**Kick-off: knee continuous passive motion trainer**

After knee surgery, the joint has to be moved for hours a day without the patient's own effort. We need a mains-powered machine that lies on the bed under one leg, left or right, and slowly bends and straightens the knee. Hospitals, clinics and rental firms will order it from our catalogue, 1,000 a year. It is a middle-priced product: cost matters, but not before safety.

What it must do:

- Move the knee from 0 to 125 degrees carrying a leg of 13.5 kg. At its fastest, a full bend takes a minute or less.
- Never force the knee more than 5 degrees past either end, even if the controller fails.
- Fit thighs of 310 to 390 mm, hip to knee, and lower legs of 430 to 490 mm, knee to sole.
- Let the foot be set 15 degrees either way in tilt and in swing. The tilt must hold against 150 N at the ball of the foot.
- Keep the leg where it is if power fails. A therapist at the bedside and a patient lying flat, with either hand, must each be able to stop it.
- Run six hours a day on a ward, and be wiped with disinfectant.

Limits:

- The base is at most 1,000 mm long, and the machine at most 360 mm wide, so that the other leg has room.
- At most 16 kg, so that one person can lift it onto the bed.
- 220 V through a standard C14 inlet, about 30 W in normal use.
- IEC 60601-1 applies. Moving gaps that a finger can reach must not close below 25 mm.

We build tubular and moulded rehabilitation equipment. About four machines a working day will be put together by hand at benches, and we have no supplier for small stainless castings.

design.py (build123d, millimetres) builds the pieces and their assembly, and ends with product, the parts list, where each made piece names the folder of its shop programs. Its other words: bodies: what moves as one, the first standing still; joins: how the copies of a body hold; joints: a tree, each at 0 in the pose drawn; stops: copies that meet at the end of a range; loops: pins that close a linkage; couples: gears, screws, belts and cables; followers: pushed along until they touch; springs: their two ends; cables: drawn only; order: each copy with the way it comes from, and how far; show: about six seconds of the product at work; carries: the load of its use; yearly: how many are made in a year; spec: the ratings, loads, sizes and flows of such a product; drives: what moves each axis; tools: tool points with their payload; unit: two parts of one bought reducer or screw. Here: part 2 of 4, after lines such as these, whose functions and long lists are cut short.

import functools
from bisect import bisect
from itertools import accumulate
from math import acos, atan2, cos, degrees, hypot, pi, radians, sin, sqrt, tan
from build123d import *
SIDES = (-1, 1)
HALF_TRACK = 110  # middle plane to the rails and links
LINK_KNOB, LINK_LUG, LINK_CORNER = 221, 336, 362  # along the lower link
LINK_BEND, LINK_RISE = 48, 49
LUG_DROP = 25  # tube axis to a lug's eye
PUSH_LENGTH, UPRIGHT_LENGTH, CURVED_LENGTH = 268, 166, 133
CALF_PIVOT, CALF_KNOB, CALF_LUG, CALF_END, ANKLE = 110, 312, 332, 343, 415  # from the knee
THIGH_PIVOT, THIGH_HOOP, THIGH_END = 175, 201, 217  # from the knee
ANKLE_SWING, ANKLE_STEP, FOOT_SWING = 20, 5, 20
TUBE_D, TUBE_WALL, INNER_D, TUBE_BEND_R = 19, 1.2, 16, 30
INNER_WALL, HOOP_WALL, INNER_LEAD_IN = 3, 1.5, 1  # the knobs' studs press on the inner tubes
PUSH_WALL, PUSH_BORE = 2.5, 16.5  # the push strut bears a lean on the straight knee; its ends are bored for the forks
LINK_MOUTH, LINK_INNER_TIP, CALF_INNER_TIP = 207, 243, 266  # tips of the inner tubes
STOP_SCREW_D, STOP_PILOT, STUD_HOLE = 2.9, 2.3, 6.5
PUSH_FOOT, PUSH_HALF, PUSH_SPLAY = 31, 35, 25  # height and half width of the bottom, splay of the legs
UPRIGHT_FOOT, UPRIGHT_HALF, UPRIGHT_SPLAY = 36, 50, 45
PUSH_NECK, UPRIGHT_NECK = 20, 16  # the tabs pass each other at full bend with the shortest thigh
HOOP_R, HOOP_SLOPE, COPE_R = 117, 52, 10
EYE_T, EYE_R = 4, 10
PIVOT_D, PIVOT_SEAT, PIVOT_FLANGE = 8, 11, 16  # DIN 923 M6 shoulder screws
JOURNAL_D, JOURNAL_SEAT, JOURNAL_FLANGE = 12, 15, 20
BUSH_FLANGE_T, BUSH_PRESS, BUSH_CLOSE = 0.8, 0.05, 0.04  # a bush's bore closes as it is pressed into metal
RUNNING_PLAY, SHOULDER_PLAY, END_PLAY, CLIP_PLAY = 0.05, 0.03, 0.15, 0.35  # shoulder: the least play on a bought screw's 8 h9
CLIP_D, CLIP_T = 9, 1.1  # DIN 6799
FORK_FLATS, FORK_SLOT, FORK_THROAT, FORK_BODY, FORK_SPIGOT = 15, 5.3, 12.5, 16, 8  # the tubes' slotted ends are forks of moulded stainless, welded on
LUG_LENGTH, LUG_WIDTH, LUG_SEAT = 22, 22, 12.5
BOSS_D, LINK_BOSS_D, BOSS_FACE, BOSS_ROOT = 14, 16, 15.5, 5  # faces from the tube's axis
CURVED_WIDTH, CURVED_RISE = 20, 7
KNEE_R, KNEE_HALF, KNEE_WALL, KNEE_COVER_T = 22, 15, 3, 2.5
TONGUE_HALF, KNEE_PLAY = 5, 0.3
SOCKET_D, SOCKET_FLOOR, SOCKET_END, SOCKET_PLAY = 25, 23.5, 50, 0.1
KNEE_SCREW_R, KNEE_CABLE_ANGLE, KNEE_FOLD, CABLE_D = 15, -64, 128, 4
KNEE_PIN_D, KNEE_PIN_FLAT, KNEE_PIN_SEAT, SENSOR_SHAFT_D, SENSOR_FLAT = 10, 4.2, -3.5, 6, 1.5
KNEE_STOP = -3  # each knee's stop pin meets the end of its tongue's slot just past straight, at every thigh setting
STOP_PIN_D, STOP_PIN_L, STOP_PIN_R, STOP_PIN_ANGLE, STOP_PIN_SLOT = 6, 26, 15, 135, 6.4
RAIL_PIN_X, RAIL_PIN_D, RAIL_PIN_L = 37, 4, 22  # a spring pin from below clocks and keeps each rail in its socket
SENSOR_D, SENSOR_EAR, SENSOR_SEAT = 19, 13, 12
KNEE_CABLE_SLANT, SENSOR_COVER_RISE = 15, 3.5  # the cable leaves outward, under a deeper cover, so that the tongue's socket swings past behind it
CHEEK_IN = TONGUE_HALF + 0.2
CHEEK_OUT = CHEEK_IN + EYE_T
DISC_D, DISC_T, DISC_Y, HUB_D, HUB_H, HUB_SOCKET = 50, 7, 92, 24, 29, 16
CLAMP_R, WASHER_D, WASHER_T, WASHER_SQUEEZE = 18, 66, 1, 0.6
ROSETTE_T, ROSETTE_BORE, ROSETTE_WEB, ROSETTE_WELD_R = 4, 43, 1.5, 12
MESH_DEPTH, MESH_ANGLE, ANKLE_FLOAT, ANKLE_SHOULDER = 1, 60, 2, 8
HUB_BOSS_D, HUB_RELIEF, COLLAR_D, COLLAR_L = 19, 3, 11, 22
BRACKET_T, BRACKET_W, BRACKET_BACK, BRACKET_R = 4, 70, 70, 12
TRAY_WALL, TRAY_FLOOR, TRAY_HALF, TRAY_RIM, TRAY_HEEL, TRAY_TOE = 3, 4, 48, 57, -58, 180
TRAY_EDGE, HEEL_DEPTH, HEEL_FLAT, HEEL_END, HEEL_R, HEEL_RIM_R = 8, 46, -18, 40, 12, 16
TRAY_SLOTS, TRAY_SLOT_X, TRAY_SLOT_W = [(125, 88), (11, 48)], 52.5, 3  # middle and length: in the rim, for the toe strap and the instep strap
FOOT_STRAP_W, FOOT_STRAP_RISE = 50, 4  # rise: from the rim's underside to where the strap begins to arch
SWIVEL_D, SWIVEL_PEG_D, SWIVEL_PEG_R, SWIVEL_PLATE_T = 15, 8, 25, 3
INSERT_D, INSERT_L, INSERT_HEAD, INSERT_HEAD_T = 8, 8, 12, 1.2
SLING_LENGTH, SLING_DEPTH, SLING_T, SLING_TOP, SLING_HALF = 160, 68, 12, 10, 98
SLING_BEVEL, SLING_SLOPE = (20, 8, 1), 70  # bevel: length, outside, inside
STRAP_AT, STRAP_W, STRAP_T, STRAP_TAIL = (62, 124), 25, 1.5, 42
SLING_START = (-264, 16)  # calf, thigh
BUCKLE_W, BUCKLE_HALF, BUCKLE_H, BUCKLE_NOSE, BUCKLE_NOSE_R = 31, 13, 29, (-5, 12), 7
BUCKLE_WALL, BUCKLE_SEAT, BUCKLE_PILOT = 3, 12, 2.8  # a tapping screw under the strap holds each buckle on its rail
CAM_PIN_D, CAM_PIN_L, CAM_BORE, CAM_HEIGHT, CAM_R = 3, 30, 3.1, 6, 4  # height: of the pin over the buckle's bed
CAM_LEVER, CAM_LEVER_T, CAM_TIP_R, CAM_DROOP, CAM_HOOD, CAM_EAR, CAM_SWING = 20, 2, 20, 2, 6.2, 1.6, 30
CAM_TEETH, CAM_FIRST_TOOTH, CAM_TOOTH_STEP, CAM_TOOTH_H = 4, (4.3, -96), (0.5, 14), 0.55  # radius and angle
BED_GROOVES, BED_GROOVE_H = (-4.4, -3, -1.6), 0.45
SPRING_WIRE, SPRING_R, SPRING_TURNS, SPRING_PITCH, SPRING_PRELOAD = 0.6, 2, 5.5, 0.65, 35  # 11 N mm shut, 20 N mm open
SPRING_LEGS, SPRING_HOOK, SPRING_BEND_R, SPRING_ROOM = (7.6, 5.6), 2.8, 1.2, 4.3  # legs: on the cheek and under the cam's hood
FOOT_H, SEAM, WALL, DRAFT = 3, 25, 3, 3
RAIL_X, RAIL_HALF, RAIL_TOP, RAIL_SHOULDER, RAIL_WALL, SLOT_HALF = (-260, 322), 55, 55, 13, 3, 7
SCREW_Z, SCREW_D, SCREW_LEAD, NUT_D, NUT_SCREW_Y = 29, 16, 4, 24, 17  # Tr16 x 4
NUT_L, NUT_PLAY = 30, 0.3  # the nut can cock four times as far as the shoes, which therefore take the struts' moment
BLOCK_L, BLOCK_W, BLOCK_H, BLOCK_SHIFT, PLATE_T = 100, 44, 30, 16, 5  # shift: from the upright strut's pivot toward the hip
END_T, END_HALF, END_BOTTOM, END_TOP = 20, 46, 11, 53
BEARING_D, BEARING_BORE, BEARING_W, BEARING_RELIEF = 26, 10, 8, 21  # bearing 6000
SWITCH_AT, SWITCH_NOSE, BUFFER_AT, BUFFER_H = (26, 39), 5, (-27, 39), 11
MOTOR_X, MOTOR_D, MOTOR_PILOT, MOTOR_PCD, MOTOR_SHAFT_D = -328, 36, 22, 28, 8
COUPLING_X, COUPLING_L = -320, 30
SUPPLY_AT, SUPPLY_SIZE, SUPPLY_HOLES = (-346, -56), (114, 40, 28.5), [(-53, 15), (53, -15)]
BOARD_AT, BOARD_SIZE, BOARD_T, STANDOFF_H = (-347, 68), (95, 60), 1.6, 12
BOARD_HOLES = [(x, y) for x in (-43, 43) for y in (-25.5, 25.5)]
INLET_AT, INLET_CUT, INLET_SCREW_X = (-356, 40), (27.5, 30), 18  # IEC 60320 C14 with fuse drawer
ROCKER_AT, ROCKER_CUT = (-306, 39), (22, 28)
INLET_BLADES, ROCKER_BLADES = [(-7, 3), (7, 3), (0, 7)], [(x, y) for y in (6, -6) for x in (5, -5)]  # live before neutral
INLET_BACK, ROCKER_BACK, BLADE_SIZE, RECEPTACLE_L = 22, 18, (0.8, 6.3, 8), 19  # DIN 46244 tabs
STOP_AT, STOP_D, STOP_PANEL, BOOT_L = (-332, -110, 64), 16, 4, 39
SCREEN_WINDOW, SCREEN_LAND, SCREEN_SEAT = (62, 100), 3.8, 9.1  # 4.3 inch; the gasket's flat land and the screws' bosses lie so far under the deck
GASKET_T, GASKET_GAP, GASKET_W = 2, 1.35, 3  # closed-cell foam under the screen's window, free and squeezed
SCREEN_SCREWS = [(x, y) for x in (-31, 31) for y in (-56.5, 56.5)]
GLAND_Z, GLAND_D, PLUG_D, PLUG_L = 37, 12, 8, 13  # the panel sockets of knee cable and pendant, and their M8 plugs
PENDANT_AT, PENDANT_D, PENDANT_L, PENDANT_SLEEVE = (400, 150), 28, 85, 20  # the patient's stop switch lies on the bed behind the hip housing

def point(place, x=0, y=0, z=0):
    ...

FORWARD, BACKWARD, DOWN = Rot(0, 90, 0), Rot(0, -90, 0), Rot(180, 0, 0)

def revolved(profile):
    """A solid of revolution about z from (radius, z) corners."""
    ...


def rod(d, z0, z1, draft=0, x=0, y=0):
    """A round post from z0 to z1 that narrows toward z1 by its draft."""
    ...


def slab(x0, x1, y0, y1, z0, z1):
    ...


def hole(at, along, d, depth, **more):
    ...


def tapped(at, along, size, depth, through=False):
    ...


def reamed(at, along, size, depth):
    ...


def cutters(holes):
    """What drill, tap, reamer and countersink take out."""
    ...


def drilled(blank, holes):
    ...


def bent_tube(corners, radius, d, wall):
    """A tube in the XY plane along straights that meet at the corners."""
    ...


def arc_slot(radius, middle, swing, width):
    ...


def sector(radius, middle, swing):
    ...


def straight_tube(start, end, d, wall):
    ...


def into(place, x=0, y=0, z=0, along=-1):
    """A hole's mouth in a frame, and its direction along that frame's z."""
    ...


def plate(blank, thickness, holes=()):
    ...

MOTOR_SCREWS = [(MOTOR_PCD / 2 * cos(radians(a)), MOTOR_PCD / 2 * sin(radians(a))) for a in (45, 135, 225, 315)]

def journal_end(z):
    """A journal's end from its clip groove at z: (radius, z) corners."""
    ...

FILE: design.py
def knob_holes(x, side):
    """Across a tube: room for the knob's stud toward z = side, and the stop screw's pilot opposite."""
    return [hole((x, 0, way * TUBE_D / 2), (0, 0, -way), d, 3) for way, d in ((side, STUD_HOLE), (-side, STOP_PILOT))]


LINK_PATH = [(-LINK_MOUTH, 0), (-LINK_CORNER, 0), (-LINK_CORNER - (LINK_RISE - FORK_BODY) * cos(radians(LINK_BEND)), (LINK_RISE - FORK_BODY) * sin(radians(LINK_BEND)))]


def link_tube(side):
    with BuildPart() as part:
        add(bent_tube(LINK_PATH, TUBE_BEND_R, TUBE_D, TUBE_WALL))
        add(cutters(knob_holes(-LINK_KNOB, side)), mode=Mode.SUBTRACT)
    return part.part


def make_near_link_tube():
    return link_tube(1)


def make_far_link_tube():
    return link_tube(-1)


def strut_path(length, foot, half, splay):
    side = [(length - FORK_BODY, HALF_TRACK), (foot + (HALF_TRACK - half) / tan(radians(splay)), HALF_TRACK), (foot, half)]
    return side + [(x, -y) for x, y in side[::-1]]


PUSH_PATH, UPRIGHT_PATH = strut_path(PUSH_LENGTH, PUSH_FOOT, PUSH_HALF, PUSH_SPLAY), strut_path(UPRIGHT_LENGTH, UPRIGHT_FOOT, UPRIGHT_HALF, UPRIGHT_SPLAY)
PUSH_HOLES = [hole((x, y, 0), (-1, 0, 0), PUSH_BORE, FORK_SPIGOT + 1) for x, y in (PUSH_PATH[0], PUSH_PATH[-1])]


def make_push_strut():
    return drilled(bent_tube(PUSH_PATH, TUBE_BEND_R, TUBE_D, PUSH_WALL), PUSH_HOLES)


def make_upright_strut():
    return bent_tube(UPRIGHT_PATH, TUBE_BEND_R, TUBE_D, TUBE_WALL)


def tab_blank(foot, neck):
    with BuildSketch() as sketch:
        Circle(EYE_R)
        Rectangle(foot - sqrt((TUBE_D / 2) ** 2 - (neck / 2 - 1.2) ** 2), neck, align=(Align.MIN, Align.CENTER))
        with Locations((foot, 0)):
            Circle(TUBE_D / 2 + 0.05, mode=Mode.SUBTRACT)
    return sketch.sketch


def eye(x, size):
    return reamed((x, 0, EYE_T), (0, 0, -1), size, EYE_T + 1)


TAB_HOLES, CURVED_HOLES = [eye(0, PIVOT_SEAT)], [eye(0, JOURNAL_SEAT), eye(CURVED_LENGTH, PIVOT_SEAT)]


def make_push_tab():
    return plate(tab_blank(PUSH_FOOT, PUSH_NECK), EYE_T, TAB_HOLES)


def make_upright_tab():
    return plate(tab_blank(UPRIGHT_FOOT, UPRIGHT_NECK), EYE_T, TAB_HOLES)


def curved_blank():
    with BuildSketch() as sketch:
        with BuildLine(mode=Mode.PRIVATE):
            arc = ThreePointArc((0, 0), (CURVED_LENGTH / 2, CURVED_RISE), (CURVED_LENGTH, 0))
        SlotArc(arc, CURVED_WIDTH)
        Circle(JOURNAL_SEAT / 2 + 4)
    return sketch.sketch


def make_curved_link():
    return plate(curved_blank(), EYE_T, CURVED_HOLES)


FORK_CHEEK = (FORK_FLATS - FORK_SLOT) / 2
FORK_HOLES = [hole((0, 0, FORK_FLATS / 2), (0, 0, -1), PIVOT_D, FORK_CHEEK + 1), tapped((0, 0, -FORK_SLOT / 2), (0, 0, -1), 6, FORK_CHEEK, True)]


def fork_blank():
    """The pin lies along z; the spigot points to -x."""
    r, bore = TUBE_D / 2, TUBE_D / 2 - TUBE_WALL - 0.2
    with BuildPart() as part:
        add(FORWARD * revolved([(0, r), (r, r), (r, -FORK_BODY), (bore, -FORK_BODY), (bore, 0.8 - FORK_BODY - FORK_SPIGOT), (bore - 0.8, -FORK_BODY - FORK_SPIGOT), (bore - 2.5, -FORK_BODY - FORK_SPIGOT), (bore - 2.7, 0.3 - FORK_BODY), (bore - 3.4, 1 - FORK_BODY), (0, 1 - FORK_BODY)]))
        with BuildSketch():
            Circle(r + 0.1)
            Rectangle(2 * FORK_BODY, TUBE_D + 0.2, align=(Align.MAX, Align.CENTER))
        extrude(amount=r + 1, both=True, mode=Mode.INTERSECT)
        add([slab(-EYE_R, r + 1, -r - 1, r + 1, side * FORK_FLATS / 2, side * TUBE_D) for side in SIDES], mode=Mode.SUBTRACT)
        with BuildSketch(Plane.XZ):
            RectangleRounded(2 * FORK_THROAT, FORK_SLOT, 1)
            Polygon((r - 2, -FORK_SLOT / 2), (r + 1, -FORK_SLOT / 2 - 1.2), (r + 1, FORK_SLOT / 2 + 1.2), (r - 2, FORK_SLOT / 2), align=None)
        extrude(amount=r + 1, both=True, mode=Mode.SUBTRACT)
    return part.part


def make_fork_end():
    return drilled(fork_blank(), FORK_HOLES)


LUG_FACE = (EYE_T - BUSH_FLANGE_T) / 2  # the tongue and its bush's flange together are centred
LUG_HOLES = [reamed((0, LUG_FACE, -LUG_DROP), (0, -1, 0), PIVOT_SEAT, EYE_T + 1)]


def lug_blank():
    with BuildPart() as part:
        with BuildSketch(Plane.YZ) as saddle:
            Polygon((-LUG_WIDTH / 2, -2), (-LUG_WIDTH / 2, -LUG_SEAT), (LUG_WIDTH / 2, -LUG_SEAT), (LUG_WIDTH / 2, -2), align=None)
            fillet(saddle.vertices().group_by(Axis.Y)[0], 7)
            with Locations((LUG_FACE, -LUG_SEAT)):
                Rectangle(EYE_T, 2, align=Align.MAX)
            fillet([v for v in saddle.vertices() if abs(v.Y + LUG_SEAT) < 0.01 and abs(v.X) < EYE_T - 1], 0.8)
            Circle(TUBE_D / 2 + 0.03, mode=Mode.SUBTRACT)
        extrude(amount=LUG_LENGTH / 2, both=True)
        with BuildSketch(Plane.XZ.offset(-LUG_FACE)):
            Polygon((-LUG_LENGTH / 2, -LUG_SEAT - 2), (-EYE_R, -LUG_DROP), (EYE_R, -LUG_DROP), (LUG_LENGTH / 2, -LUG_SEAT - 2), align=None)
            with Locations((0, -LUG_DROP)):
                Circle(EYE_R)
        extrude(amount=EYE_T)
    return part.part


def make_saddle_lug():
    return drilled(lug_blank(), LUG_HOLES)


LINK_GROOVE = BOSS_FACE + EYE_T + BUSH_FLANGE_T + CLIP_PLAY
BOSS = [(3, BOSS_ROOT), (BOSS_D / 2, BOSS_ROOT), (BOSS_D / 2, BOSS_FACE - 0.4), (BOSS_D / 2 - 0.4, BOSS_FACE), (3, BOSS_FACE)]  # M6 through
LINK_BOSS = [(3, BOSS_ROOT), (LINK_BOSS_D / 2, BOSS_ROOT), (LINK_BOSS_D / 2, BOSS_FACE), ((JOURNAL_D - RUNNING_PLAY) / 2, BOSS_FACE), *journal_end(LINK_GROOVE), (3, LINK_GROOVE + 2.5)]
COPE_SHIFT = TUBE_D / 2 - COPE_R


def coped(profile):
    with BuildPart() as part:
        add(revolved(profile))
        with Locations((0, 0, COPE_SHIFT)):
            Cylinder(COPE_R, 2 * TUBE_D, rotation=(0, 90, 0), mode=Mode.SUBTRACT)
    return part.part


def make_boss():
    return coped(BOSS)


def make_link_boss():
    return coped(LINK_BOSS)


# ---------------------------------------------------------------- cradle
def rail_holes(pin_x, sling_x):
    """For the knee's pin and the buckles' screws; through both walls, so that one rail serves both sides."""
    return [hole((x, TUBE_D / 2, 0), (0, -1, 0), d, TUBE_D + 1) for x, d in ((pin_x, RAIL_PIN_D), *((sling_x + x, BUCKLE_PILOT) for x in STRAP_AT))]


CALF_HOLES = knob_holes(-CALF_KNOB, 1) + rail_holes(-RAIL_PIN_X, SLING_START[0])
THIGH_HOLES = knob_holes(THIGH_PIVOT, 1)[:1] + rail_holes(RAIL_PIN_X, SLING_START[1])


def rail_tube(start, end, holes):
    with BuildPart() as part:
        add(straight_tube(start, end, TUBE_D, TUBE_WALL))
        add(cutters(holes), mode=Mode.SUBTRACT)
    return part.part


def make_calf_rail():
    return rail_tube(-CALF_END, -SOCKET_FLOOR, CALF_HOLES)


def make_thigh_rail():
    return rail_tube(SOCKET_FLOOR, THIGH_END, THIGH_HOLES)


HOOP_PATH = [(-HALF_TRACK, 0), (0, -HALF_TRACK * tan(radians(HOOP_SLOPE))), (HALF_TRACK, 0)]
HOOP_COPES = [(side * (HALF_TRACK - COPE_SHIFT * cos(radians(HOOP_SLOPE))), -COPE_SHIFT * sin(radians(HOOP_SLOPE))) for side in SIDES]


def make_thigh_hoop():
    with BuildPart() as part:
        add(bent_tube(HOOP_PATH, HOOP_R, INNER_D, HOOP_WALL))
        with Locations(*HOOP_COPES):
            Cylinder(COPE_R, 2 * INNER_D, mode=Mode.SUBTRACT)
    return part.part


def drum(r, half):
    """A disc that is drafted both ways from its middle."""
    lean = half * tan(radians(1))
    return revolved([(0, -half), (r - lean, -half), (r, 0), (r - lean, half), (0, half)])


def socket(start, fold):
    """A tube socket along +x, relieved at its root on the side toward which the knee folds."""
    reach = 2 * KNEE_R
    with BuildPart() as part:
        add(FORWARD * revolved([(0, start), (SOCKET_D / 2, start), (SOCKET_D / 2, SOCKET_END - 0.6), (SOCKET_D / 2 - 0.6, SOCKET_END), (0, SOCKET_END)]))
        with BuildSketch():
            Polygon((0, 0), (reach, fold * reach * tan(radians(90 - KNEE_FOLD / 2))), (0, fold * reach), align=None)
        extrude(amount=SOCKET_D, both=True, mode=Mode.SUBTRACT)
    return part.part


def socket_bore(end=SOCKET_END + 1):
    r = (TUBE_D + SOCKET_PLAY) / 2
    return FORWARD * revolved([(0, SOCKET_FLOOR), (r, SOCKET_FLOOR), (r + 0.2, SOCKET_END - 0.5), (r + 0.7, SOCKET_END), (r + 0.7, end), (0, end)])


def tongue_bore(end=SOCKET_END + 1):
    """The socket's bore, cored on into the tongue's neck."""
    return socket_bore(end) + (slab(KNEE_R - 4, SOCKET_FLOOR, -8.8, 8.8, -2, 2) - rod(2 * KNEE_R, -3, 3))


def fork_gap(reach=KNEE_R + 1):
    """The room between the fork's cheeks; it opens by half a degree away from the socket."""
    r = KNEE_R + KNEE_PLAY
    with BuildPart() as part:
        with BuildSketch(Plane.XZ):
            wide = CHEEK_IN + (r + reach) * tan(radians(0.5))
            Polygon((r, -CHEEK_IN), (r, CHEEK_IN), (-reach, wide), (-reach, -wide), align=None)
        extrude(amount=r + 2, both=True)
        with BuildSketch():
            Circle(r)
            Polygon((0, -r), (0, r), (-reach, r + 1), (-reach, -r - 1), align=None)
        extrude(amount=KNEE_HALF, both=True, mode=Mode.INTERSECT)
    return part.part


def rail_pin_hole(fold):
    return hole((RAIL_PIN_X, fold * SOCKET_D / 2, 0), (0, -fold, 0), RAIL_PIN_D, RAIL_PIN_L)


STOP_PIN = Rot(0, 0, STOP_PIN_ANGLE) * Pos(STOP_PIN_R, 0, 0)
KNEE_FORK_HOLES = [reamed((0, 0, CHEEK_OUT), (0, 0, -1), PIVOT_SEAT, 2 * CHEEK_OUT + 1), rail_pin_hole(-1),
                   hole(*into(STOP_PIN, z=CHEEK_OUT), STOP_PIN_D - 0.2, 2 * CHEEK_OUT + 1, ream=STOP_PIN_D - 0.03)]
KNEE_TONGUE_HOLES = [rail_pin_hole(1)]
SENSOR_LEAD = Rot(0, 0, KNEE_CABLE_ANGLE) * Pos(SENSOR_D / 2, 0, SENSOR_SEAT + 0.5) * Rot(0, -KNEE_CABLE_SLANT, 0)  # x runs along the cable
LEAD_HALF = CABLE_D / 2 + 0.1  # of the notches that it lies in


def fork_moulding():
    with BuildPart() as cup:
        add(rod(2 * (KNEE_R - KNEE_WALL), KNEE_HALF + 1, CHEEK_OUT, 1))
        for side in SIDES:
            add(rod(5.8, KNEE_HALF - 1.2, 0, -0.5, side * KNEE_SCREW_R) + slab(side * KNEE_SCREW_R, side * KNEE_R, -0.9, 0.9, 0, KNEE_HALF - 1.2), mode=Mode.SUBTRACT)
            add(rod(5, SENSOR_SEAT, 0, -1, 0, side * SENSOR_EAR), mode=Mode.SUBTRACT)
            add([rod(2.3, KNEE_HALF, CHEEK_IN + 2, 0, side * KNEE_SCREW_R), rod(1.8, KNEE_HALF, CHEEK_IN, 0, 0, side * SENSOR_EAR)])
    with BuildPart() as part:
        add([drum(KNEE_R, KNEE_HALF), socket(KNEE_R - 6, -1)])
        add([cup.part, mirror(cup.part, Plane.XY, mode=Mode.PRIVATE), fork_gap(), socket_bore(), rod(PIVOT_SEAT - 1, -KNEE_HALF, KNEE_HALF)], mode=Mode.SUBTRACT)
        with BuildSketch(Plane(SENSOR_LEAD * Plane.YZ.offset(7).location)):  # the notch's floor is a ramp for the cable
            Polygon((-LEAD_HALF, -LEAD_HALF), (LEAD_HALF, -LEAD_HALF), (LEAD_HALF + 0.2, LEAD_HALF), (-LEAD_HALF - 0.2, LEAD_HALF), align=None)
        extrude(amount=7, mode=Mode.SUBTRACT)
    return part.part


def make_knee_fork():
    return drilled(fork_moulding(), KNEE_FORK_HOLES)


# The stop pin's slot in the tongue: its ends, from the socket's direction.
STOP_ENDS = (STOP_PIN_ANGLE - 180 - KNEE_FOLD - 2, STOP_PIN_ANGLE - 180 - KNEE_STOP - degrees((STOP_PIN_SLOT - STOP_PIN_D) / 2 / STOP_PIN_R))
STOP_MIDDLE, STOP_SWING = sum(STOP_ENDS) / 2, (STOP_ENDS[1] - STOP_ENDS[0]) / 2


def pin_seat():
    return flatted(KNEE_PIN_D - BUSH_PRESS, KNEE_PIN_FLAT, KNEE_PIN_SEAT, KNEE_HALF)


def tongue_moulding():
    hub = KNEE_PIN_D + 2 * KNEE_WALL
    with BuildPart() as pocket:
        add(rod(2 * (KNEE_R - KNEE_WALL), TONGUE_HALF + 1, KNEE_WALL / 2, 1))
        add(rod(hub, TONGUE_HALF + 1, 0, -1), mode=Mode.SUBTRACT)
        with PolarLocations(0, 2, STOP_MIDDLE + 150, 120):
            Box(KNEE_R, 2, 4 * TONGUE_HALF, align=(Align.MIN, Align.CENTER, Align.CENTER), mode=Mode.SUBTRACT)
        with BuildSketch():
            add([arc_slot(STOP_PIN_R, STOP_MIDDLE, STOP_SWING, STOP_PIN_SLOT + 5), sector(STOP_PIN_R, STOP_MIDDLE, STOP_SWING + 14)])
        extrude(amount=2 * TONGUE_HALF, mode=Mode.SUBTRACT)
    with BuildPart() as part:
        add(socket(KNEE_R - 6, 1))
        add([rod(2 * (KNEE_R + KNEE_PLAY), side * TONGUE_HALF, side * KNEE_HALF, -0.5) for side in SIDES], mode=Mode.SUBTRACT)
        add(drum(KNEE_R, TONGUE_HALF))
        add([pocket.part, mirror(pocket.part, Plane.XY, mode=Mode.PRIVATE), tongue_bore()], mode=Mode.SUBTRACT)
        add([pin_seat(), rod(PIVOT_D + 0.2, -KNEE_HALF, 0)], mode=Mode.SUBTRACT)
        with BuildSketch():
            add([arc_slot(STOP_PIN_R, STOP_MIDDLE, STOP_SWING, STOP_PIN_SLOT), sector(STOP_PIN_R, STOP_MIDDLE, STOP_SWING)])
            Circle(hub / 2 + 0.5, mode=Mode.SUBTRACT)
        extrude(amount=TONGUE_HALF + 0.1, both=True, taper=-0.6, mode=Mode.SUBTRACT)
    return part.part


def make_knee_tongue():
    return drilled(tongue_moulding(), KNEE_TONGUE_HOLES)


def flatted(d, flat, z0, z1):
    """A round with one flat toward +x."""
    return rod(d, z0, z1) - slab(flat, d, -d, d, z0, z1)


def make_knee_cover():
    with BuildPart() as part:
        add(rod(2 * KNEE_R - 0.5, 0, KNEE_COVER_T, 1))
        fillet(part.edges().filter_by(GeomType.CIRCLE).group_by(Axis.Z)[-1], 0.6)
        add(rod(2 * (KNEE_R - KNEE_WALL) - 0.3, 0, -1.2, 2) - rod(2 * (KNEE_R - KNEE_WALL) - 3.5, 0, -1.2, -2))
        for side in SIDES:
            add(rod(5.8, 0, -1.2, 2, side * KNEE_SCREW_R))
            add(Pos(side * KNEE_SCREW_R, 0, KNEE_COVER_T) * revolved([(0, 0), (2.8, 0), (1.6, -1.25), (1.6, -5), (0, -5)]), mode=Mode.SUBTRACT)
    return part.part


def sensor_room(reach=KNEE_R + 1):
    """The sensor cover's hollow, and the cable's way out of it."""
    with BuildPart() as part:
        add(rod(2 * (KNEE_R - KNEE_WALL), 0, SENSOR_COVER_RISE, 1))
        with BuildSketch(Plane.YZ.rotated((0, 0, KNEE_CABLE_ANGLE))):
            Polygon((-LEAD_HALF - 0.2, 0), (LEAD_HALF + 0.2, 0), (LEAD_HALF, SENSOR_COVER_RISE), (-LEAD_HALF, SENSOR_COVER_RISE), align=None)
        extrude(amount=reach)
    return part.part


def make_sensor_cover():
    top = SENSOR_COVER_RISE + KNEE_COVER_T
    with BuildPart() as part:
        add(rod(2 * KNEE_R - 0.5, 0, top, 1))
        fillet(part.edges().filter_by(GeomType.CIRCLE).group_by(Axis.Z)[-1], 0.6)
        add(sensor_room(), mode=Mode.SUBTRACT)
        with BuildSketch(Plane.XY.offset(SENSOR_COVER_RISE)):  # ribs tie the bosses, centre it in the fork and keep the stop pin
            with Locations(*[Rot(0, 0, angle) * Pos(KNEE_R - 4, 0) for angle in (0, 180, STOP_PIN_ANGLE, -STOP_PIN_ANGLE)]):
                Rectangle(4, 1.5)
        extrude(amount=-SENSOR_COVER_RISE - 1.2, taper=1)
        add(rod(2 * KNEE_R, 0, -2) - rod(2 * (KNEE_R - KNEE_WALL) - 0.3, 0, -2, 2), mode=Mode.SUBTRACT)
        for side in SIDES:
            add(rod(5.8, SENSOR_COVER_RISE, -1.2, 1, side * KNEE_SCREW_R))
            add(Pos(side * KNEE_SCREW_R, 0, top) * revolved([(0, 0), (2.8, 0), (1.6, -1.25), (1.6, -top - 2), (0, -top - 2)]), mode=Mode.SUBTRACT)
    return part.part


PIN_R, PIN_END, PIN_STUB = (PIVOT_D - RUNNING_PLAY) / 2, CHEEK_OUT + BUSH_FLANGE_T, KNEE_HALF - 0.6
KNEE_PIN = [(0, -PIN_END), (PIN_R - 0.4, -PIN_END), (PIN_R, 0.4 - PIN_END), (PIN_R, KNEE_PIN_SEAT), (KNEE_PIN_D / 2, KNEE_PIN_SEAT), (KNEE_PIN_D / 2, TONGUE_HALF + 0.1), (PIN_R, TONGUE_HALF + 0.1),
            (PIN_R, PIN_END), (SENSOR_SHAFT_D / 2, PIN_END), (SENSOR_SHAFT_D / 2, PIN_STUB - 0.4), (SENSOR_SHAFT_D / 2 - 0.4, PIN_STUB), (0, PIN_STUB)]


def make_knee_pin():  # its middle is knurled, so that the sensor has no backlash
    with BuildPart() as part:
        add(revolved(KNEE_PIN))
        add([slab(KNEE_PIN_FLAT, 9, -9, 9, -KNEE_HALF, KNEE_HALF), slab(SENSOR_FLAT, 9, -9, 9, PIN_END, KNEE_HALF)], mode=Mode.SUBTRACT)
    return part.part


# The strap runs over the buckle's nose, straight down the sling's side and round under it.
NOSE = (HALF_TRACK + BUCKLE_NOSE[0], BUCKLE_NOSE[1])
SLING_SIN, SLING_COS = sin(radians(SLING_SLOPE)), cos(radians(SLING_SLOPE))
SLING_R = (NOSE[0] * SLING_SIN - (NOSE[1] + SLING_DEPTH) * SLING_COS - BUCKLE_NOSE_R - STRAP_T) / (1 - SLING_COS)
STRAP_SIDE = NOSE[0] * SLING_COS + (NOSE[1] + SLING_DEPTH - SLING_R) * SLING_SIN


def trough(x, inset, top, flange=False):
    """The sling's section at x, inset from its underside, up to a height."""
    r = SLING_R - inset
    y, z = r * SLING_SIN, SLING_R - SLING_DEPTH - r * SLING_COS
    side = lambda height: (y + (height - z) * SLING_COS / SLING_SIN, height)
    rim = [side(top - 6), (SLING_HALF - inset, top - 6), (SLING_HALF - inset + 0.2, top)] if flange else [side(top)]
    with BuildSketch(Plane.YZ.offset(x)) as sketch:
        with BuildLine():
            ThreePointArc((-y, z), (0, inset - SLING_DEPTH), (y, z))
            Polyline((y, z), *rim, *[(-a, b) for a, b in rim[::-1]], (-y, z))
        make_face()
    return sketch.sketch


def sling_room():
    bevel, _, inside = SLING_BEVEL
    rows = ((0, SLING_T - inside), (bevel, SLING_T), (SLING_LENGTH - bevel, SLING_T), (SLING_LENGTH, SLING_T - inside))
    with BuildPart() as part:
        loft([trough(x, inset, SLING_TOP + 1) for x, inset in rows], ruled=True)
    return part.part


def make_sling():
    bevel, outside, _ = SLING_BEVEL
    with BuildPart() as part:
        loft([trough(x, inset, SLING_TOP, True) for x, inset in ((0, outside), (bevel, 0), (SLING_LENGTH - bevel, 0), (SLING_LENGTH, outside))], ruled=True)
        add(sling_room(), mode=Mode.SUBTRACT)
        for x in STRAP_AT:
            start, width = x - BUCKLE_W / 2 - 1, BUCKLE_W + 2
            notch = slab(start, start + width, -HALF_TRACK, HALF_TRACK, 0, 2 * SLING_TOP) - Solid.extrude(trough(start, 0, 3 * SLING_TOP).face(), (width, 0, 0))
            add(notch, mode=Mode.SUBTRACT)
    return part.part

def make_strap():
    def face(lift):
        r, nose = SLING_R + STRAP_T - lift, BUCKLE_NOSE_R + lift
        middle = radians(SLING_SLOPE / 2)
        return [(0, SLING_R - SLING_DEPTH - r), (r * SLING_SIN, SLING_R - SLING_DEPTH - r * SLING_COS), (NOSE[0] - nose * SLING_SIN, NOSE[1] + nose * SLING_COS),
                (NOSE[0] - nose * sin(middle), NOSE[1] + nose * cos(middle)), (NOSE[0], NOSE[1] + nose), (NOSE[0] + STRAP_TAIL, NOSE[1] + nose)]
    with BuildPart() as part:
        with BuildSketch(Plane.YZ):
            with BuildLine():
                for lift in (0, STRAP_T):
                    bottom, *right = face(lift)
                    ThreePointArc((-right[0][0], right[0][1]), bottom, right[0])
                    for side in SIDES:
                        a, b, c, d, e = [(side * y, z) for y, z in right]
                        Line(a, b)
                        ThreePointArc(b, c, d)
                        Line(d, e)
                for side in SIDES:
                    Line(*[(side * face(lift)[-1][0], face(lift)[-1][1]) for lift in (0, STRAP_T)])
            make_face()
        extrude(amount=STRAP_W / 2, both=True)
    return part.part


# A cam buckle for 25 mm webbing sits on the rail, which lies along x; +y is outward.
BUCKLE_BED = BUCKLE_NOSE[1] + BUCKLE_NOSE_R
CAM_AXIS = (BUCKLE_NOSE[0], BUCKLE_BED + CAM_HEIGHT)
SPRING_SEAT = SPRING_R + SPRING_WIRE / 2  # from the pin, up to the cam's hood and down to the cheek's lower step
CAM_REST = point(Rot(0, 0, CAM_SWING), -CAM_HOOD, SPRING_SEAT)  # open, the hood's ears lie on the cheeks' upper step
BUCKLE_HOLES = [reamed((BUCKLE_W / 2, *CAM_AXIS), (-1, 0, 0), CAM_PIN_D - 0.03, BUCKLE_W + 1)]


def buckle_room():
    """The rail's saddle and the hollow under the bed, in which the screw's boss stands."""
    with BuildPart() as part:
        with BuildSketch():
            RectangleRounded(BUCKLE_W - 2 * BUCKLE_WALL, TUBE_D - 2, 1)
        extrude(amount=BUCKLE_BED - BUCKLE_WALL - 0.5, taper=1)
        add(rod(11, 0, BUCKLE_BED, -1), mode=Mode.SUBTRACT)
        Cylinder(TUBE_D / 2, 2 * BUCKLE_W, rotation=(0, 90, 0))
    return part.part


def buckle_moulding():
    nose_y, nose_z = BUCKLE_NOSE
    with BuildPart() as strap_way:
        with BuildSketch():
            Rectangle(STRAP_W + 0.4, 4 * BUCKLE_HALF)
        extrude(amount=BUCKLE_H + 1, taper=-0.6)
        with BuildSketch(Plane.YZ) as bed:
            Polygon((nose_y - BUCKLE_NOSE_R - 0.3, 0), (BUCKLE_HALF, 0), (BUCKLE_HALF, BUCKLE_BED), (nose_y - BUCKLE_NOSE_R + 0.15, BUCKLE_BED), align=None)
            fillet(bed.vertices().group_by(Axis.Y)[-1].sort_by(Axis.X)[0], BUCKLE_NOSE_R)
            with Locations(*[(y, BUCKLE_BED) for y in BED_GROOVES]):
                RegularPolygon(BED_GROOVE_H, 4, mode=Mode.SUBTRACT)
        extrude(amount=BUCKLE_W, both=True, mode=Mode.SUBTRACT)
    eye, step = CAM_AXIS[0] - CAM_R, CAM_AXIS[0] + CAM_REST.X - 0.3
    rest, seat = CAM_AXIS[1] + CAM_REST.Y, CAM_AXIS[1] - SPRING_SEAT
    with BuildPart() as part:
        with BuildSketch(Plane.YZ) as cheek:
            Polygon((-BUCKLE_HALF - 0.5, 0), (BUCKLE_HALF, 0), (BUCKLE_HALF - 0.4, BUCKLE_BED + 4.5), (0, BUCKLE_H), (eye - 0.1, BUCKLE_H), (eye - 0.2, rest),
                    (step, rest), (step - 0.05, seat), (-BUCKLE_HALF - 0.1, seat), align=None)
            fillet(cheek.vertices().group_by(Axis.Y)[-1], CAM_R)
        extrude(amount=BUCKLE_W / 2, both=True)
        with BuildSketch():
            Rectangle(BUCKLE_W, 4 * BUCKLE_HALF)
        extrude(amount=BUCKLE_H + 1, taper=0.6, mode=Mode.INTERSECT)
        add([strap_way.part, buckle_room(), rod(7.2, BUCKLE_SEAT, BUCKLE_H, -1), rod(3.7, 0, BUCKLE_SEAT)], mode=Mode.SUBTRACT)
    return part.part


def make_buckle():
    return drilled(buckle_moulding(), BUCKLE_HOLES)


def under_lever(drop=0, reach=50):
    """All that lies under the cam's top, lowered by drop."""
    top = CAM_R - drop
    with BuildSketch() as sketch:
        with BuildLine():
            arc = TangentArc((CAM_R, top), (CAM_LEVER + 0.5, top - CAM_DROOP), tangent=(1, 0))
            Polyline(arc @ 1, (reach, top - CAM_DROOP), (reach, -reach), (-reach, -reach), (-reach, top), arc @ 0)
        make_face()
    return sketch.sketch


def cam_bore(side, reach=STRAP_W):
    return rod(CAM_BORE, 0, side * reach, -0.5)


def make_buckle_cam():
    """It turns about z, and lifting its lever frees the strap. It leaves its mould across the teeth, which therefore have no draft along them."""
    def spiral(k, sunk=0):
        r, angle = (first + k * step for first, step in zip(CAM_FIRST_TOOTH, CAM_TOOTH_STEP))
        return point(Rot(0, 0, angle), r - sunk)
    teeth = [spiral(k / 2, CAM_TOOTH_H * (k % 2)) for k in range(2 * CAM_TEETH - 1)]
    with BuildPart() as part:
        with BuildSketch():
            Rectangle(CAM_LEVER + 0.3, 2 * CAM_R, align=(Align.MIN, Align.CENTER))
            add(under_lever(CAM_LEVER_T), mode=Mode.SUBTRACT)
            Polygon(*teeth, (CAM_R + 0.2, -2), (CAM_R + 0.4, CAM_R), (-CAM_HOOD - 0.05, CAM_R), (-CAM_HOOD, SPRING_SEAT), (0.2 - CAM_R, SPRING_SEAT), (0.4 - CAM_R, -1), (-2.2, -3), align=None)
            add(under_lever(), mode=Mode.INTERSECT)
        extrude(amount=BUCKLE_W / 2, both=True)
        with BuildSketch(Plane.XZ.offset(-CAM_R)):
            Rectangle(3 * CAM_LEVER, STRAP_W + 0.2)
            with Locations((-CAM_HOOD, 0)):
                Rectangle(2 * CAM_EAR, CAM_PIN_L)
            with Locations((CAM_LEVER - CAM_TIP_R, 0)):
                Circle(CAM_TIP_R, mode=Mode.INTERSECT)
        extrude(amount=3 * CAM_R, taper=1, mode=Mode.INTERSECT)
        with BuildSketch(Plane.XZ.offset(-SPRING_SEAT)):  # the spring's room
            with Locations((SPRING_SEAT + 0.3, SPRING_ROOM - STRAP_W / 2)):
                Rectangle(CAM_LEVER, CAM_LEVER, align=Align.MAX)
        extrude(amount=3 * CAM_R, taper=-1, mode=Mode.SUBTRACT)
        add([cam_bore(side) for side in SIDES], mode=Mode.SUBTRACT)
    return part.part


SPRING_START = Vector(-SPRING_LEGS[0], -SPRING_R, 0.1 - STRAP_W / 2 - SPRING_HOOK)
SPRING_END = Vector(-SPRING_LEGS[1], SPRING_R, SPRING_START.Z + SPRING_HOOK + SPRING_TURNS * SPRING_PITCH)


def make_cam_spring():
    """On the cam's pin: one leg is hooked over the buckle's cheek, the other lifts the cam's hood."""
    corner = SPRING_START + Vector(0, 0, SPRING_HOOK)
    with BuildPart() as part:
        with BuildLine() as leg:
            FilletPolyline(SPRING_START, corner, (0, -SPRING_R, corner.Z), radius=SPRING_BEND_R)
        with BuildSketch(Plane(SPRING_START)):
            Circle(SPRING_WIRE / 2)
        sweep(path=leg.wire())
        with BuildSketch(Plane(SPRING_END, z_dir=(1, 0, 0))):
            Circle(SPRING_WIRE / 2)
        extrude(amount=SPRING_LEGS[1])
        with BuildSketch(Plane.XZ):
            with Locations((SPRING_R, (corner.Z + SPRING_END.Z) / 2)):
                SlotCenterToCenter(SPRING_TURNS * SPRING_PITCH, SPRING_PITCH, rotation=90)
        revolve(axis=Axis.Z)
    return part.part


# ---------------------------------------------------------------- foot unit
HUB = [(0, 0), (DISC_D / 2, 0), (DISC_D / 2, DISC_T - 0.5), (DISC_D / 2 - 0.5, DISC_T), (HUB_D / 2, DISC_T), (HUB_D / 2, HUB_H - 1), (HUB_D / 2 - 1, HUB_H), (0, HUB_H)]
HUB_TUBE, HUB_SET_SCREW, CLAMP_SLOT_W = HALF_TRACK - DISC_Y, 2, 6.4
HUB_HOLES = [reamed((HUB_D / 2, 0, HUB_TUBE), (-1, 0, 0), INNER_D + 0.03, HUB_SOCKET), tapped((0, 0, 0), (0, 0, 1), 6, HUB_TUBE - INNER_D / 2, True),
             tapped((HUB_SET_SCREW, -HUB_D / 2, HUB_TUBE), (0, 1, 0), 4, (HUB_D - INNER_D) / 2, True)]
CLAMP_SWING = ANKLE_SWING - degrees((CLAMP_SLOT_W - 6) / 2 / CLAMP_R)
COLLAR = [(CLAMP_SLOT_W / 2, COLLAR_L), (COLLAR_D / 2, COLLAR_L), (COLLAR_D / 2, 0), (CLAMP_SLOT_W / 2, 0)]
HUB_TIPS = ROSETTE_T - MESH_DEPTH - ANKLE_FLOAT
HUB_MESH, ROSETTE_MESH = Pos(0, 0, HUB_TIPS) * DOWN, Pos(0, 0, ROSETTE_T) * Rot(0, 0, ANKLE_STEP / 2)
ROSETTE_WELDS = [(0, side * ROSETTE_WELD_R) for side in SIDES]


def make_ankle_collar():
    return revolved(COLLAR)


def gap_depth(r):
    """Of a gap between two face teeth, under their tips. Its flanks run to the axis, so that the teeth bear along their whole length."""
    return MESH_DEPTH / 2 + r * tan(radians(ANKLE_STEP / 4)) / tan(radians(MESH_ANGLE / 2))


def tooth_gaps(place):
    """The gaps of a ring of face teeth whose tips lie on the place and point along its z."""
    with BuildPart() as gap:
        for r in (ROSETTE_BORE / 2 - 0.2, DISC_D / 2 + 0.2):
            half = (gap_depth(r) + 0.2) * tan(radians(MESH_ANGLE / 2))
            with BuildSketch(Plane.YZ.offset(r)):
                Polygon((0, -gap_depth(r)), (half, 0.2), (-half, 0.2), align=None)
        loft(ruled=True)
    return [place * Rot(0, 0, angle) * gap.part for angle in range(0, 360, ANKLE_STEP)]


def make_ankle_hub():
    with BuildPart() as part:
        add(revolved(HUB))
        add([ring_part(HUB_BOSS_D, ROSETTE_BORE, 0, HUB_RELIEF), ring_part(ROSETTE_BORE, DISC_D, 0, HUB_TIPS)], mode=Mode.SUBTRACT)
        add(tooth_gaps(HUB_MESH), mode=Mode.SUBTRACT)
        extrude(arc_slot(CLAMP_R, 180, CLAMP_SWING, CLAMP_SLOT_W), amount=DISC_T, dir=(0, 0, 1), mode=Mode.SUBTRACT)
        add(cutters(HUB_HOLES), mode=Mode.SUBTRACT)
    return part.part


def washer_blank(d, bore, places, hole_d):
    with BuildSketch() as sketch:
        Circle(d / 2)
        Circle(bore / 2, mode=Mode.SUBTRACT)
        with Locations(*places):
            Circle(hole_d / 2, mode=Mode.SUBTRACT)
    return sketch.sketch


SWIVEL_PEGS = [(0, side * SWIVEL_PEG_R) for side in SIDES]
ROSETTE = (DISC_D, PIVOT_D + 0.3, [(-CLAMP_R, 0), *ROSETTE_WELDS], STUD_HOLE)
SWIVEL_WASHER = (WASHER_D, SWIVEL_D + 0.5, SWIVEL_PEGS, SWIVEL_PEG_D + 0.5)
SWIVEL_PLATE = (WASHER_D, STUD_HOLE, SWIVEL_PEGS, SWIVEL_PEG_D + 0.3)


def make_ankle_rosette():  # plug-welded to the bracket's near cheek, on pins through the holes of pivot and stud
    with BuildPart() as part:
        extrude(washer_blank(*ROSETTE), amount=ROSETTE_T, dir=(0, 0, 1))
        add(rod(ROSETTE_BORE, ROSETTE_WEB, ROSETTE_T), mode=Mode.SUBTRACT)
        add(tooth_gaps(ROSETTE_MESH), mode=Mode.SUBTRACT)
    return part.part


def make_swivel_washer():
    return plate(washer_blank(*SWIVEL_WASHER), WASHER_T)


def make_swivel_plate():  # it turns with the tray's pegs, so that swinging the foot doesn't undo the knob
    return plate(washer_blank(*SWIVEL_PLATE), SWIVEL_PLATE_T)


BRACKET_HALF, CLINCH_HOLE, CLINCH_H, PEG_SLOT_W = DISC_Y - ANKLE_FLOAT, 8.7, 4, SWIVEL_PEG_D + 0.5
BRACKET_HOLES = [reamed((0, side * BRACKET_HALF, 0), (0, -side, 0), PIVOT_D, BRACKET_T + 1) for side in SIDES]
BRACKET_HOLES += [hole((-CLAMP_R, side * BRACKET_HALF, 0), (0, -side, 0), CLINCH_HOLE, BRACKET_T + 1) for side in SIDES]


def web_cutouts():
    """The swivel's bore and the slots of its stop pegs, as (y, z)."""
    with BuildSketch() as sketch:
        Circle(SWIVEL_D / 2 + 0.15)
        for side in SIDES:
            add(arc_slot(SWIVEL_PEG_R, 90 * side, FOOT_SWING - degrees((PEG_SLOT_W - SWIVEL_PEG_D) / 2 / SWIVEL_PEG_R), PEG_SLOT_W))
    return sketch.sketch


def make_foot_bracket():
    with BuildPart() as part:
        with BuildSketch():
            with Locations((BRACKET_W - BRACKET_BACK, 0)):
                RectangleRounded(2 * BRACKET_W, 2 * BRACKET_HALF, BRACKET_R + BRACKET_T)
                RectangleRounded(2 * (BRACKET_W - BRACKET_T), 2 * (BRACKET_HALF - BRACKET_T), BRACKET_R, mode=Mode.SUBTRACT)
        extrude(amount=BRACKET_W / 2, both=True)
        with BuildSketch(Plane.XZ):
            Circle(BRACKET_W / 2)
            Rectangle(BRACKET_BACK, BRACKET_W, align=(Align.MAX, Align.CENTER))
        extrude(amount=HALF_TRACK, both=True, mode=Mode.INTERSECT)
        extrude(Plane.YZ.offset(-BRACKET_BACK) * web_cutouts(), amount=BRACKET_T, dir=(1, 0, 0), mode=Mode.SUBTRACT)
        add(cutters(BRACKET_HOLES), mode=Mode.SUBTRACT)
    return part.part


def under_rim(drop, reach=100):
    """All that lies under the foot tray's rim, lowered by drop."""
    line = [(TRAY_HEEL - reach, HEEL_DEPTH), (HEEL_FLAT, HEEL_DEPTH), (HEEL_END, TRAY_EDGE), (TRAY_TOE + reach, TRAY_EDGE)]
    with BuildPart() as part:
        with BuildSketch(Plane.YZ):
            Polygon(*[(y, z - drop) for y, z in line], (TRAY_TOE + reach, -reach), (TRAY_HEEL - reach, -reach), align=None)
        extrude(amount=TRAY_RIM + reach, both=True)
    return part.part


def tray_tub(inset=0, floor=0):
    with BuildPart() as part:
        for z in (floor, HEEL_DEPTH + 1):
            grow = z * tan(radians(1.5)) - inset
            with BuildSketch(Plane.XY.offset(z)):
                with Locations((0, TRAY_HEEL - grow)):
                    RectangleRounded(2 * (TRAY_HALF + grow), TRAY_TOE - TRAY_HEEL + 20, HEEL_R + grow, align=(Align.CENTER, Align.MIN))
        loft()
        fillet(part.edges().group_by(Axis.Z)[0], 6 - inset)
    return part.part


SWIVEL_H = WASHER_T + BRACKET_T - WASHER_SQUEEZE


def tray_room():
    """The tray's inside, with the seat of the insert's head."""
    return tray_tub(TRAY_WALL, TRAY_FLOOR) + rod(INSERT_HEAD + 0.4, TRAY_FLOOR + 1, TRAY_FLOOR - INSERT_HEAD_T, 2)


def make_foot_tray():
    with BuildPart() as part:
        with BuildSketch() as plan:
            Polygon((-TRAY_RIM, TRAY_HEEL - 2), (TRAY_RIM, TRAY_HEEL - 2), (TRAY_RIM, TRAY_TOE), (-TRAY_RIM, TRAY_TOE), align=None)
            fillet(plan.vertices().group_by(Axis.Y)[0], HEEL_RIM_R)
            fillet(plan.vertices().group_by(Axis.Y)[-1], 2)
        extrude(amount=HEEL_DEPTH)
        add(under_rim(TRAY_WALL), mode=Mode.SUBTRACT)
        add(tray_tub())
        add(under_rim(0), mode=Mode.INTERSECT)
        add([tray_room(), slab(-TRAY_RIM, TRAY_RIM, TRAY_TOE, 2 * TRAY_TOE, -1, HEEL_DEPTH)], mode=Mode.SUBTRACT)
        with BuildSketch():
            for y, length in TRAY_SLOTS:
                with Locations(*[(side * TRAY_SLOT_X, y) for side in SIDES]):
                    SlotOverall(length, TRAY_SLOT_W, rotation=90)
        extrude(amount=HEEL_DEPTH, mode=Mode.SUBTRACT)
        add(rod(SWIVEL_D, 0, -SWIVEL_H, 0.5))
        add(rod(INSERT_D - 0.08, -SWIVEL_H, TRAY_FLOOR), mode=Mode.SUBTRACT)
        for x, y in SWIVEL_PEGS:
            add(rod(SWIVEL_PEG_D, 0, -SWIVEL_H - SWIVEL_PLATE_T, 0.5, x, y))
            add(rod(SWIVEL_PEG_D / 2, -SWIVEL_H - SWIVEL_PLATE_T, 0, 2, x, y), mode=Mode.SUBTRACT)
    return part.part


def make_foot_strap():
    """Over the foot, down through the tray's slots and back round its rim, whose underside is at z = 0."""
    r, edge, t, rise = TRAY_SLOT_X + 1, TRAY_RIM + 0.5, STRAP_T, FOOT_STRAP_RISE
    fold = [(r - t, -t), (edge + t, -t), (edge + t, 4), (r - 2.2, 18), (r - 1.5, 14), (edge, 3.5), (edge, 0), (r - t, 0)]
    with BuildPart() as part:
        with BuildSketch(Plane.XZ):
            with BuildLine():
                for a in (r, r - t):
                    ThreePointArc((-a, rise), (0, rise + a), (a, rise))
                for side in SIDES:
                    Polyline((side * r, rise), (side * r, -t), (side * (r - t), -t), (side * (r - t), rise))
            make_face()
            for side in SIDES:
                Polygon(*[(side * x, z) for x, z in fold][::side], align=None)
        extrude(amount=FOOT_STRAP_W / 2, both=True)
    return part.part


# ---------------------------------------------------------------- bought parts
def hexagon(flats, z0, z1):
    with BuildPart() as part:
        with BuildSketch(Plane.XY.offset(z0)):
            RegularPolygon(flats / 2, 6, major_radius=False)
        extrude(amount=z1 - z0)
    return part.part


def cross_recess(d, top):
    return [slab(-a, a, -b, b, top - d / 2, top + 1) for a, b in ((d / 2, d / 9), (d / 9, d / 2))]


def fastener(head, d, length, recess, tip=None):
    """head: (radius, z) corners from the top down to the shank."""
    tip = tip or (0.38 * d, 0.12 * d)
    with BuildPart() as part:
        add(revolved([(0, head[0][1]), *head, (d / 2, tip[1] - length), (tip[0], -length), (0, -length)]))
        add(recess, mode=Mode.SUBTRACT)
    return part.part


def button_screw(d, length):
    return fastener([(0.42 * d, 0.55 * d), (0.86 * d, 0.22 * d), (0.95 * d, 0.08 * d), (0.95 * d, 0), (d / 2, 0)], d, length, hexagon(0.625 * d, 0.2 * d, d))


def cap_screw(d, length):
    r = {3: 2.75, 4: 3.5, 5: 4.25}[d]
    return fastener([(r - 0.08 * d, d), (r, 0.9 * d), (r, 0), (d / 2, 0)], d, length, hexagon({3: 2.5, 4: 3, 5: 4}[d], 0.45 * d, d))


def sunk_screw(d, length):
    return fastener([(1.12 * d, 0), (d / 2, -0.62 * d)], d, length, hexagon({3: 2, 4: 2.5}[d], -0.44 * d, 1))


def pan_screw(d, length, tapping=False):
    return fastener([(0.6 * d, 0.82 * d), (0.94 * d, 0.45 * d), (0.94 * d, 0), (d / 2, 0)], d, length, cross_recess(0.9 * d, 0.82 * d), (0.1 * d, 0.8 * d) if tapping else None)


def set_screw(d, length):
    return fastener([(d / 2, 0)], d, length, hexagon(d / 2, -0.6 * d, 1))


def shoulder_screw(shoulder, keyed=False):
    """DIN 923 M6: head 13 x 3.1 with a slot or a hexagon socket, shoulder 8, thread 9 long."""
    r, end = PIVOT_D / 2 - 0.02, -shoulder - END_PLAY
    return fastener([(5.9, 3.1), (6.5, 2.5), (6.5, 0), (r, 0), (r, end), (3, end)], 6, 9 - end, hexagon(4, 0.3, 4) if keyed else slab(-7, 7, -0.8, 0.8, 1.6, 4))


def ring_part(bore, d, z0, z1):
    return revolved([(bore / 2, z0), (d / 2, z0), (d / 2, z1), (bore / 2, z1)])


def nut(d, flats, height):
    with BuildPart() as part:
        add(hexagon(flats, 0, height))
        Cylinder(d / 2, 3 * height, mode=Mode.SUBTRACT)
    return part.part


def make_clip():
    with BuildPart() as part:
        add(ring_part(CLIP_D, 18.5, 0, CLIP_T))
        add(slab(0, 10, -3.8, 3.8, 0, CLIP_T), mode=Mode.SUBTRACT)
    return part.part


def make_bearing_outer():
    return revolved([(7.6, 0.3), (11, 0.3), (11, 0), (BEARING_D / 2, 0), (BEARING_D / 2, BEARING_W), (11, BEARING_W), (11, BEARING_W - 0.3), (7.6, BEARING_W - 0.3)])


FIXED_SEAT = RAIL_X[0] - END_T  # outer face of the fixed pair
LOOSE_SEAT = RAIL_X[1] + END_T - BEARING_W + 0.2
SCREW_END = COUPLING_X + COUPLING_L - 12


def make_lead_screw():
    r, groove = BEARING_BORE / 2, LOOSE_SEAT + BEARING_W
    with BuildPart() as part:
        add(revolved([(0, SCREW_END), (4, SCREW_END), (4, FIXED_SEAT - 8), (r, FIXED_SEAT - 8), (r, FIXED_SEAT + 2 * BEARING_W), (7.3, FIXED_SEAT + 2 * BEARING_W), (SCREW_D / 2, FIXED_SEAT + 2 * BEARING_W + 1),
                      (SCREW_D / 2, LOOSE_SEAT - 1), (7.3, LOOSE_SEAT), (r, LOOSE_SEAT), (r, groove), (CLIP_D / 2, groove), (CLIP_D / 2, groove + CLIP_T + 0.05), (r, groove + CLIP_T + 0.05), (r, groove + 3), (0, groove + 3)]))
        add(slab(-9, -3.5, -9, 9, SCREW_END, FIXED_SEAT - 9), mode=Mode.SUBTRACT)
    return part.part


def make_lead_nut():
    with BuildPart() as part:
        with BuildSketch():
            Circle(NUT_SCREW_Y + 4.5)
            Rectangle(BLOCK_H - 2, BLOCK_W, mode=Mode.INTERSECT)
            with GridLocations(0, 2 * NUT_SCREW_Y, 1, 2):
                Circle(2.25, mode=Mode.SUBTRACT)
        extrude(amount=6)
        add(rod(NUT_D - RUNNING_PLAY, 0, -NUT_L))
        add(rod(SCREW_D + NUT_PLAY, -NUT_L - 1, 7), mode=Mode.SUBTRACT)
    return part.part


def make_gearmotor():
    r = MOTOR_D / 2
    with BuildPart() as part:
        add(revolved([(4.05, 2), (MOTOR_PILOT / 2, 2), (MOTOR_PILOT / 2, 0), (r, 0), (r, -33), (r - 0.5, -34), (r - 0.2, -35), (r - 0.2, -86), (r - 1.5, -87), (r - 2, -87), (r - 2, -99), (0, -99), (0, -10), (4.05, -10)]))
        add([rod(3, 0, -7, 0, x, y) for x, y in MOTOR_SCREWS], mode=Mode.SUBTRACT)
    return part.part


def make_motor_shaft():
    with BuildPart() as part:
        add(rod(MOTOR_SHAFT_D, -9.95, 20))
        add(slab(-9, -3.5, -9, 9, 5, 20), mode=Mode.SUBTRACT)
    return part.part


COUPLING_SCREWS = (5, COUPLING_L - 5)


def make_coupling():
    with BuildPart() as part:
        add(ring_part(MOTOR_SHAFT_D + 0.02, 25, 0, COUPLING_L))
        add([ring_part(22, 26, z, z + 1) for z in (10, COUPLING_L - 11)], mode=Mode.SUBTRACT)
        add([Pos(0, 0, z) * BACKWARD * rod(4, 0, 13) for z in COUPLING_SCREWS], mode=Mode.SUBTRACT)
    return part.part


def make_limit_switch():
    with BuildPart() as part:
        add([rod(8, -END_T, SWITCH_NOSE), hexagon(10, -END_T - 4, -END_T), rod(10, -END_T - 14, -END_T - 4)])
        add(rod(4.1, 0, 9), mode=Mode.SUBTRACT)
    return part.part


def make_supply():
    x, y, height = SUPPLY_SIZE[0] / 2, SUPPLY_SIZE[1] / 2, SUPPLY_SIZE[2]
    with BuildPart() as part:
        add([slab(-x, x, -y, y, 0, 2.5), slab(11 - x, x - 11, -y, y, 0, height), slab(0.5 - x, x - 0.5, -7, 7, 0, 14)])
        add([rod(3.4, 0, 3, 0, x, y) for x, y in SUPPLY_HOLES], mode=Mode.SUBTRACT)
    return part.part


def board_blank():
    with BuildSketch() as sketch:
        RectangleRounded(*BOARD_SIZE, 2)
        with Locations(*BOARD_HOLES):
            Circle(1.6, mode=Mode.SUBTRACT)
    return sketch.sketch


def make_main_board():
    return plate(board_blank(), BOARD_T)


def make_screen():
    with BuildPart() as part:
        add(slab(-33.5, 33.5, -52.7, 52.7, -SCREEN_SEAT, -SCREEN_LAND - GASKET_GAP) - [rod(8.5, -SCREEN_SEAT - 1, 0, 0, x, y) for x, y in SCREEN_SCREWS])
        with BuildSketch(Plane.XY.offset(-SCREEN_SEAT)):
            RectangleRounded(69, 120, 3)
            with Locations(*SCREEN_SCREWS):
                Circle(1.25, mode=Mode.SUBTRACT)
        extrude(amount=-BOARD_T)
        add(slab(16, 28, 38, 46, -SCREEN_SEAT - 7, -SCREEN_SEAT))
    return part.part


def blade(grip=0):
    thick, wide, long = BLADE_SIZE
    return slab((grip - thick) / 2, (thick - grip) / 2, -wide / 2, wide / 2, -long, 0)


INLET_TABS = [Pos(x, y, -INLET_BACK) for x, y in INLET_BLADES]
ROCKER_TABS = [Pos(x, y, -ROCKER_BACK) * Rot(0, 0, 90) for x, y in ROCKER_BLADES]


def make_receptacle():
    with BuildPart() as part:
        add([slab(-2.3, 2.3, -4.4, 4.4, -12, 0), rod(4.4, -RECEPTACLE_L, -12)])
        add(blade(0.04), mode=Mode.SUBTRACT)
    return part.part


def make_inlet():
    with BuildPart() as part:
        with BuildSketch() as flange:
            Polygon((-23, 0), (-15, -16.7), (15, -16.7), (23, 0), (15, 16.7), (-15, 16.7), align=None)
            fillet(flange.vertices(), 3)
        extrude(amount=3.4)
        add(slab(-13.5, 13.5, -14.6, 14.6, -INLET_BACK, 0))
        with BuildSketch(Plane.XY.offset(3.4)) as mouth:
            with Locations((0, 5)):
                Rectangle(24.5, 16.5)
            chamfer(mouth.vertices().group_by(Axis.Y)[-1], 4.5)
        extrude(amount=-17, mode=Mode.SUBTRACT)
        add(slab(-11, 11, -14, -5.5, 2.8, 4) - slab(-10.3, 10.3, -13.3, -6.2, 2, 5), mode=Mode.SUBTRACT)
        add([slab(x - 1, x + 1, y - 2, y + 2, -14, 1) for x, y in INLET_BLADES] + [place * blade() for place in INLET_TABS])
        for side in SIDES:
            add(Pos(side * INLET_SCREW_X, 0, 3.4) * revolved([(0, 0), (3.4, 0), (1.65, -1.75), (1.65, -4), (0, -4)]), mode=Mode.SUBTRACT)
    return part.part


def make_rocker_switch():
    half = ROCKER_CUT[0] / 2
    with BuildPart() as part:
        add([slab(-12.5, 12.5, -15.5, 15.5, 0, 2), slab(0.2 - half, half - 0.2, -13.7, 13.7, -ROCKER_BACK, 0)])
        add(slab(-9.2, 9.2, -11.7, 11.7, -6, 3), mode=Mode.SUBTRACT)
        with BuildSketch(Plane.XZ):
            for side in SIDES:
                Polygon((side * (half - 0.2), -WALL - 0.15), (side * (half + 0.8), -WALL - 0.15), (side * (half - 0.2), -10), align=None)
        extrude(amount=4, both=True)
        add([place * blade() for place in ROCKER_TABS])
    return part.part


def make_rocker():
    with BuildPart() as part:
        with BuildSketch(Plane.YZ):
            Polygon((-10.5, -1), (10.5, -1), (11, 3), (9, 7), (0, 3.6), (-11, 2.6), align=None)
        extrude(amount=9.15, both=True)
    return part.part


STOP_TRAVEL = 3


def make_stop_switch():
    with BuildPart() as part:
        add(revolved([(0, 2), (9.55, 2), (9.55, 7), (10.8, 7), (10.8, 0), (STOP_D / 2, 0), (STOP_D / 2, -12), (7.2, -12), (7.2, -26), (0, -26)]))
        add([slab(-1.4, 1.4, side * 4 - 0.3, side * 4 + 0.3, -32, -26) for side in SIDES])
    return part.part


def make_stop_button():
    with BuildPart() as part:
        add(revolved([(0, 2 + STOP_TRAVEL), (9.5, 2 + STOP_TRAVEL), (9.5, 11), (12, 11.5), (12, 16.5), (0, 17.5)]))
        fillet(part.edges().filter_by(GeomType.CIRCLE).group_by(Axis.Z)[-1], 2)
        add(ring_part(13, 14.6, 16.3, 18), mode=Mode.SUBTRACT)
    return part.part


def make_stop_boot():
    return revolved([(7.18, -14), (8.7, -14), (8.7, -33), (3.2, 1 - BOOT_L), (3.2, -BOOT_L), (2, -BOOT_L), (2, 2 - BOOT_L), (7.18, -32.3)])


def make_stop_pendant():
    r, tail = PENDANT_D / 2, -PENDANT_L - PENDANT_SLEEVE
    with BuildPart() as part:
        with BuildSketch(Plane.XZ) as section:
            Polygon((0, 2), (9.55, 2), (9.55, 7), (r, 7), (r, r - PENDANT_L), (8, -PENDANT_L), (4.5, -PENDANT_L), (3, tail), (0, tail), align=None)
            fillet(section.vertices().group_by(Axis.X)[-1], 3)
        revolve(axis=Axis.Z)
    return part.part


def make_knee_socket():
    return revolved([(0, -12), (4.5, -12), (4.5, -9), (GLAND_D / 2, -9), (GLAND_D / 2, 0), (9, 0), (9, 2), (8, 3), (PLUG_D / 2, 3), (PLUG_D / 2, -5), (0, -5)])


def make_knee_plug():
    return revolved([(0, -3.5), (PLUG_D / 2, -3.5), (PLUG_D / 2, 3), (5, 3), (5, 8), (3.8, 9), (3, PLUG_L), (0, PLUG_L)])
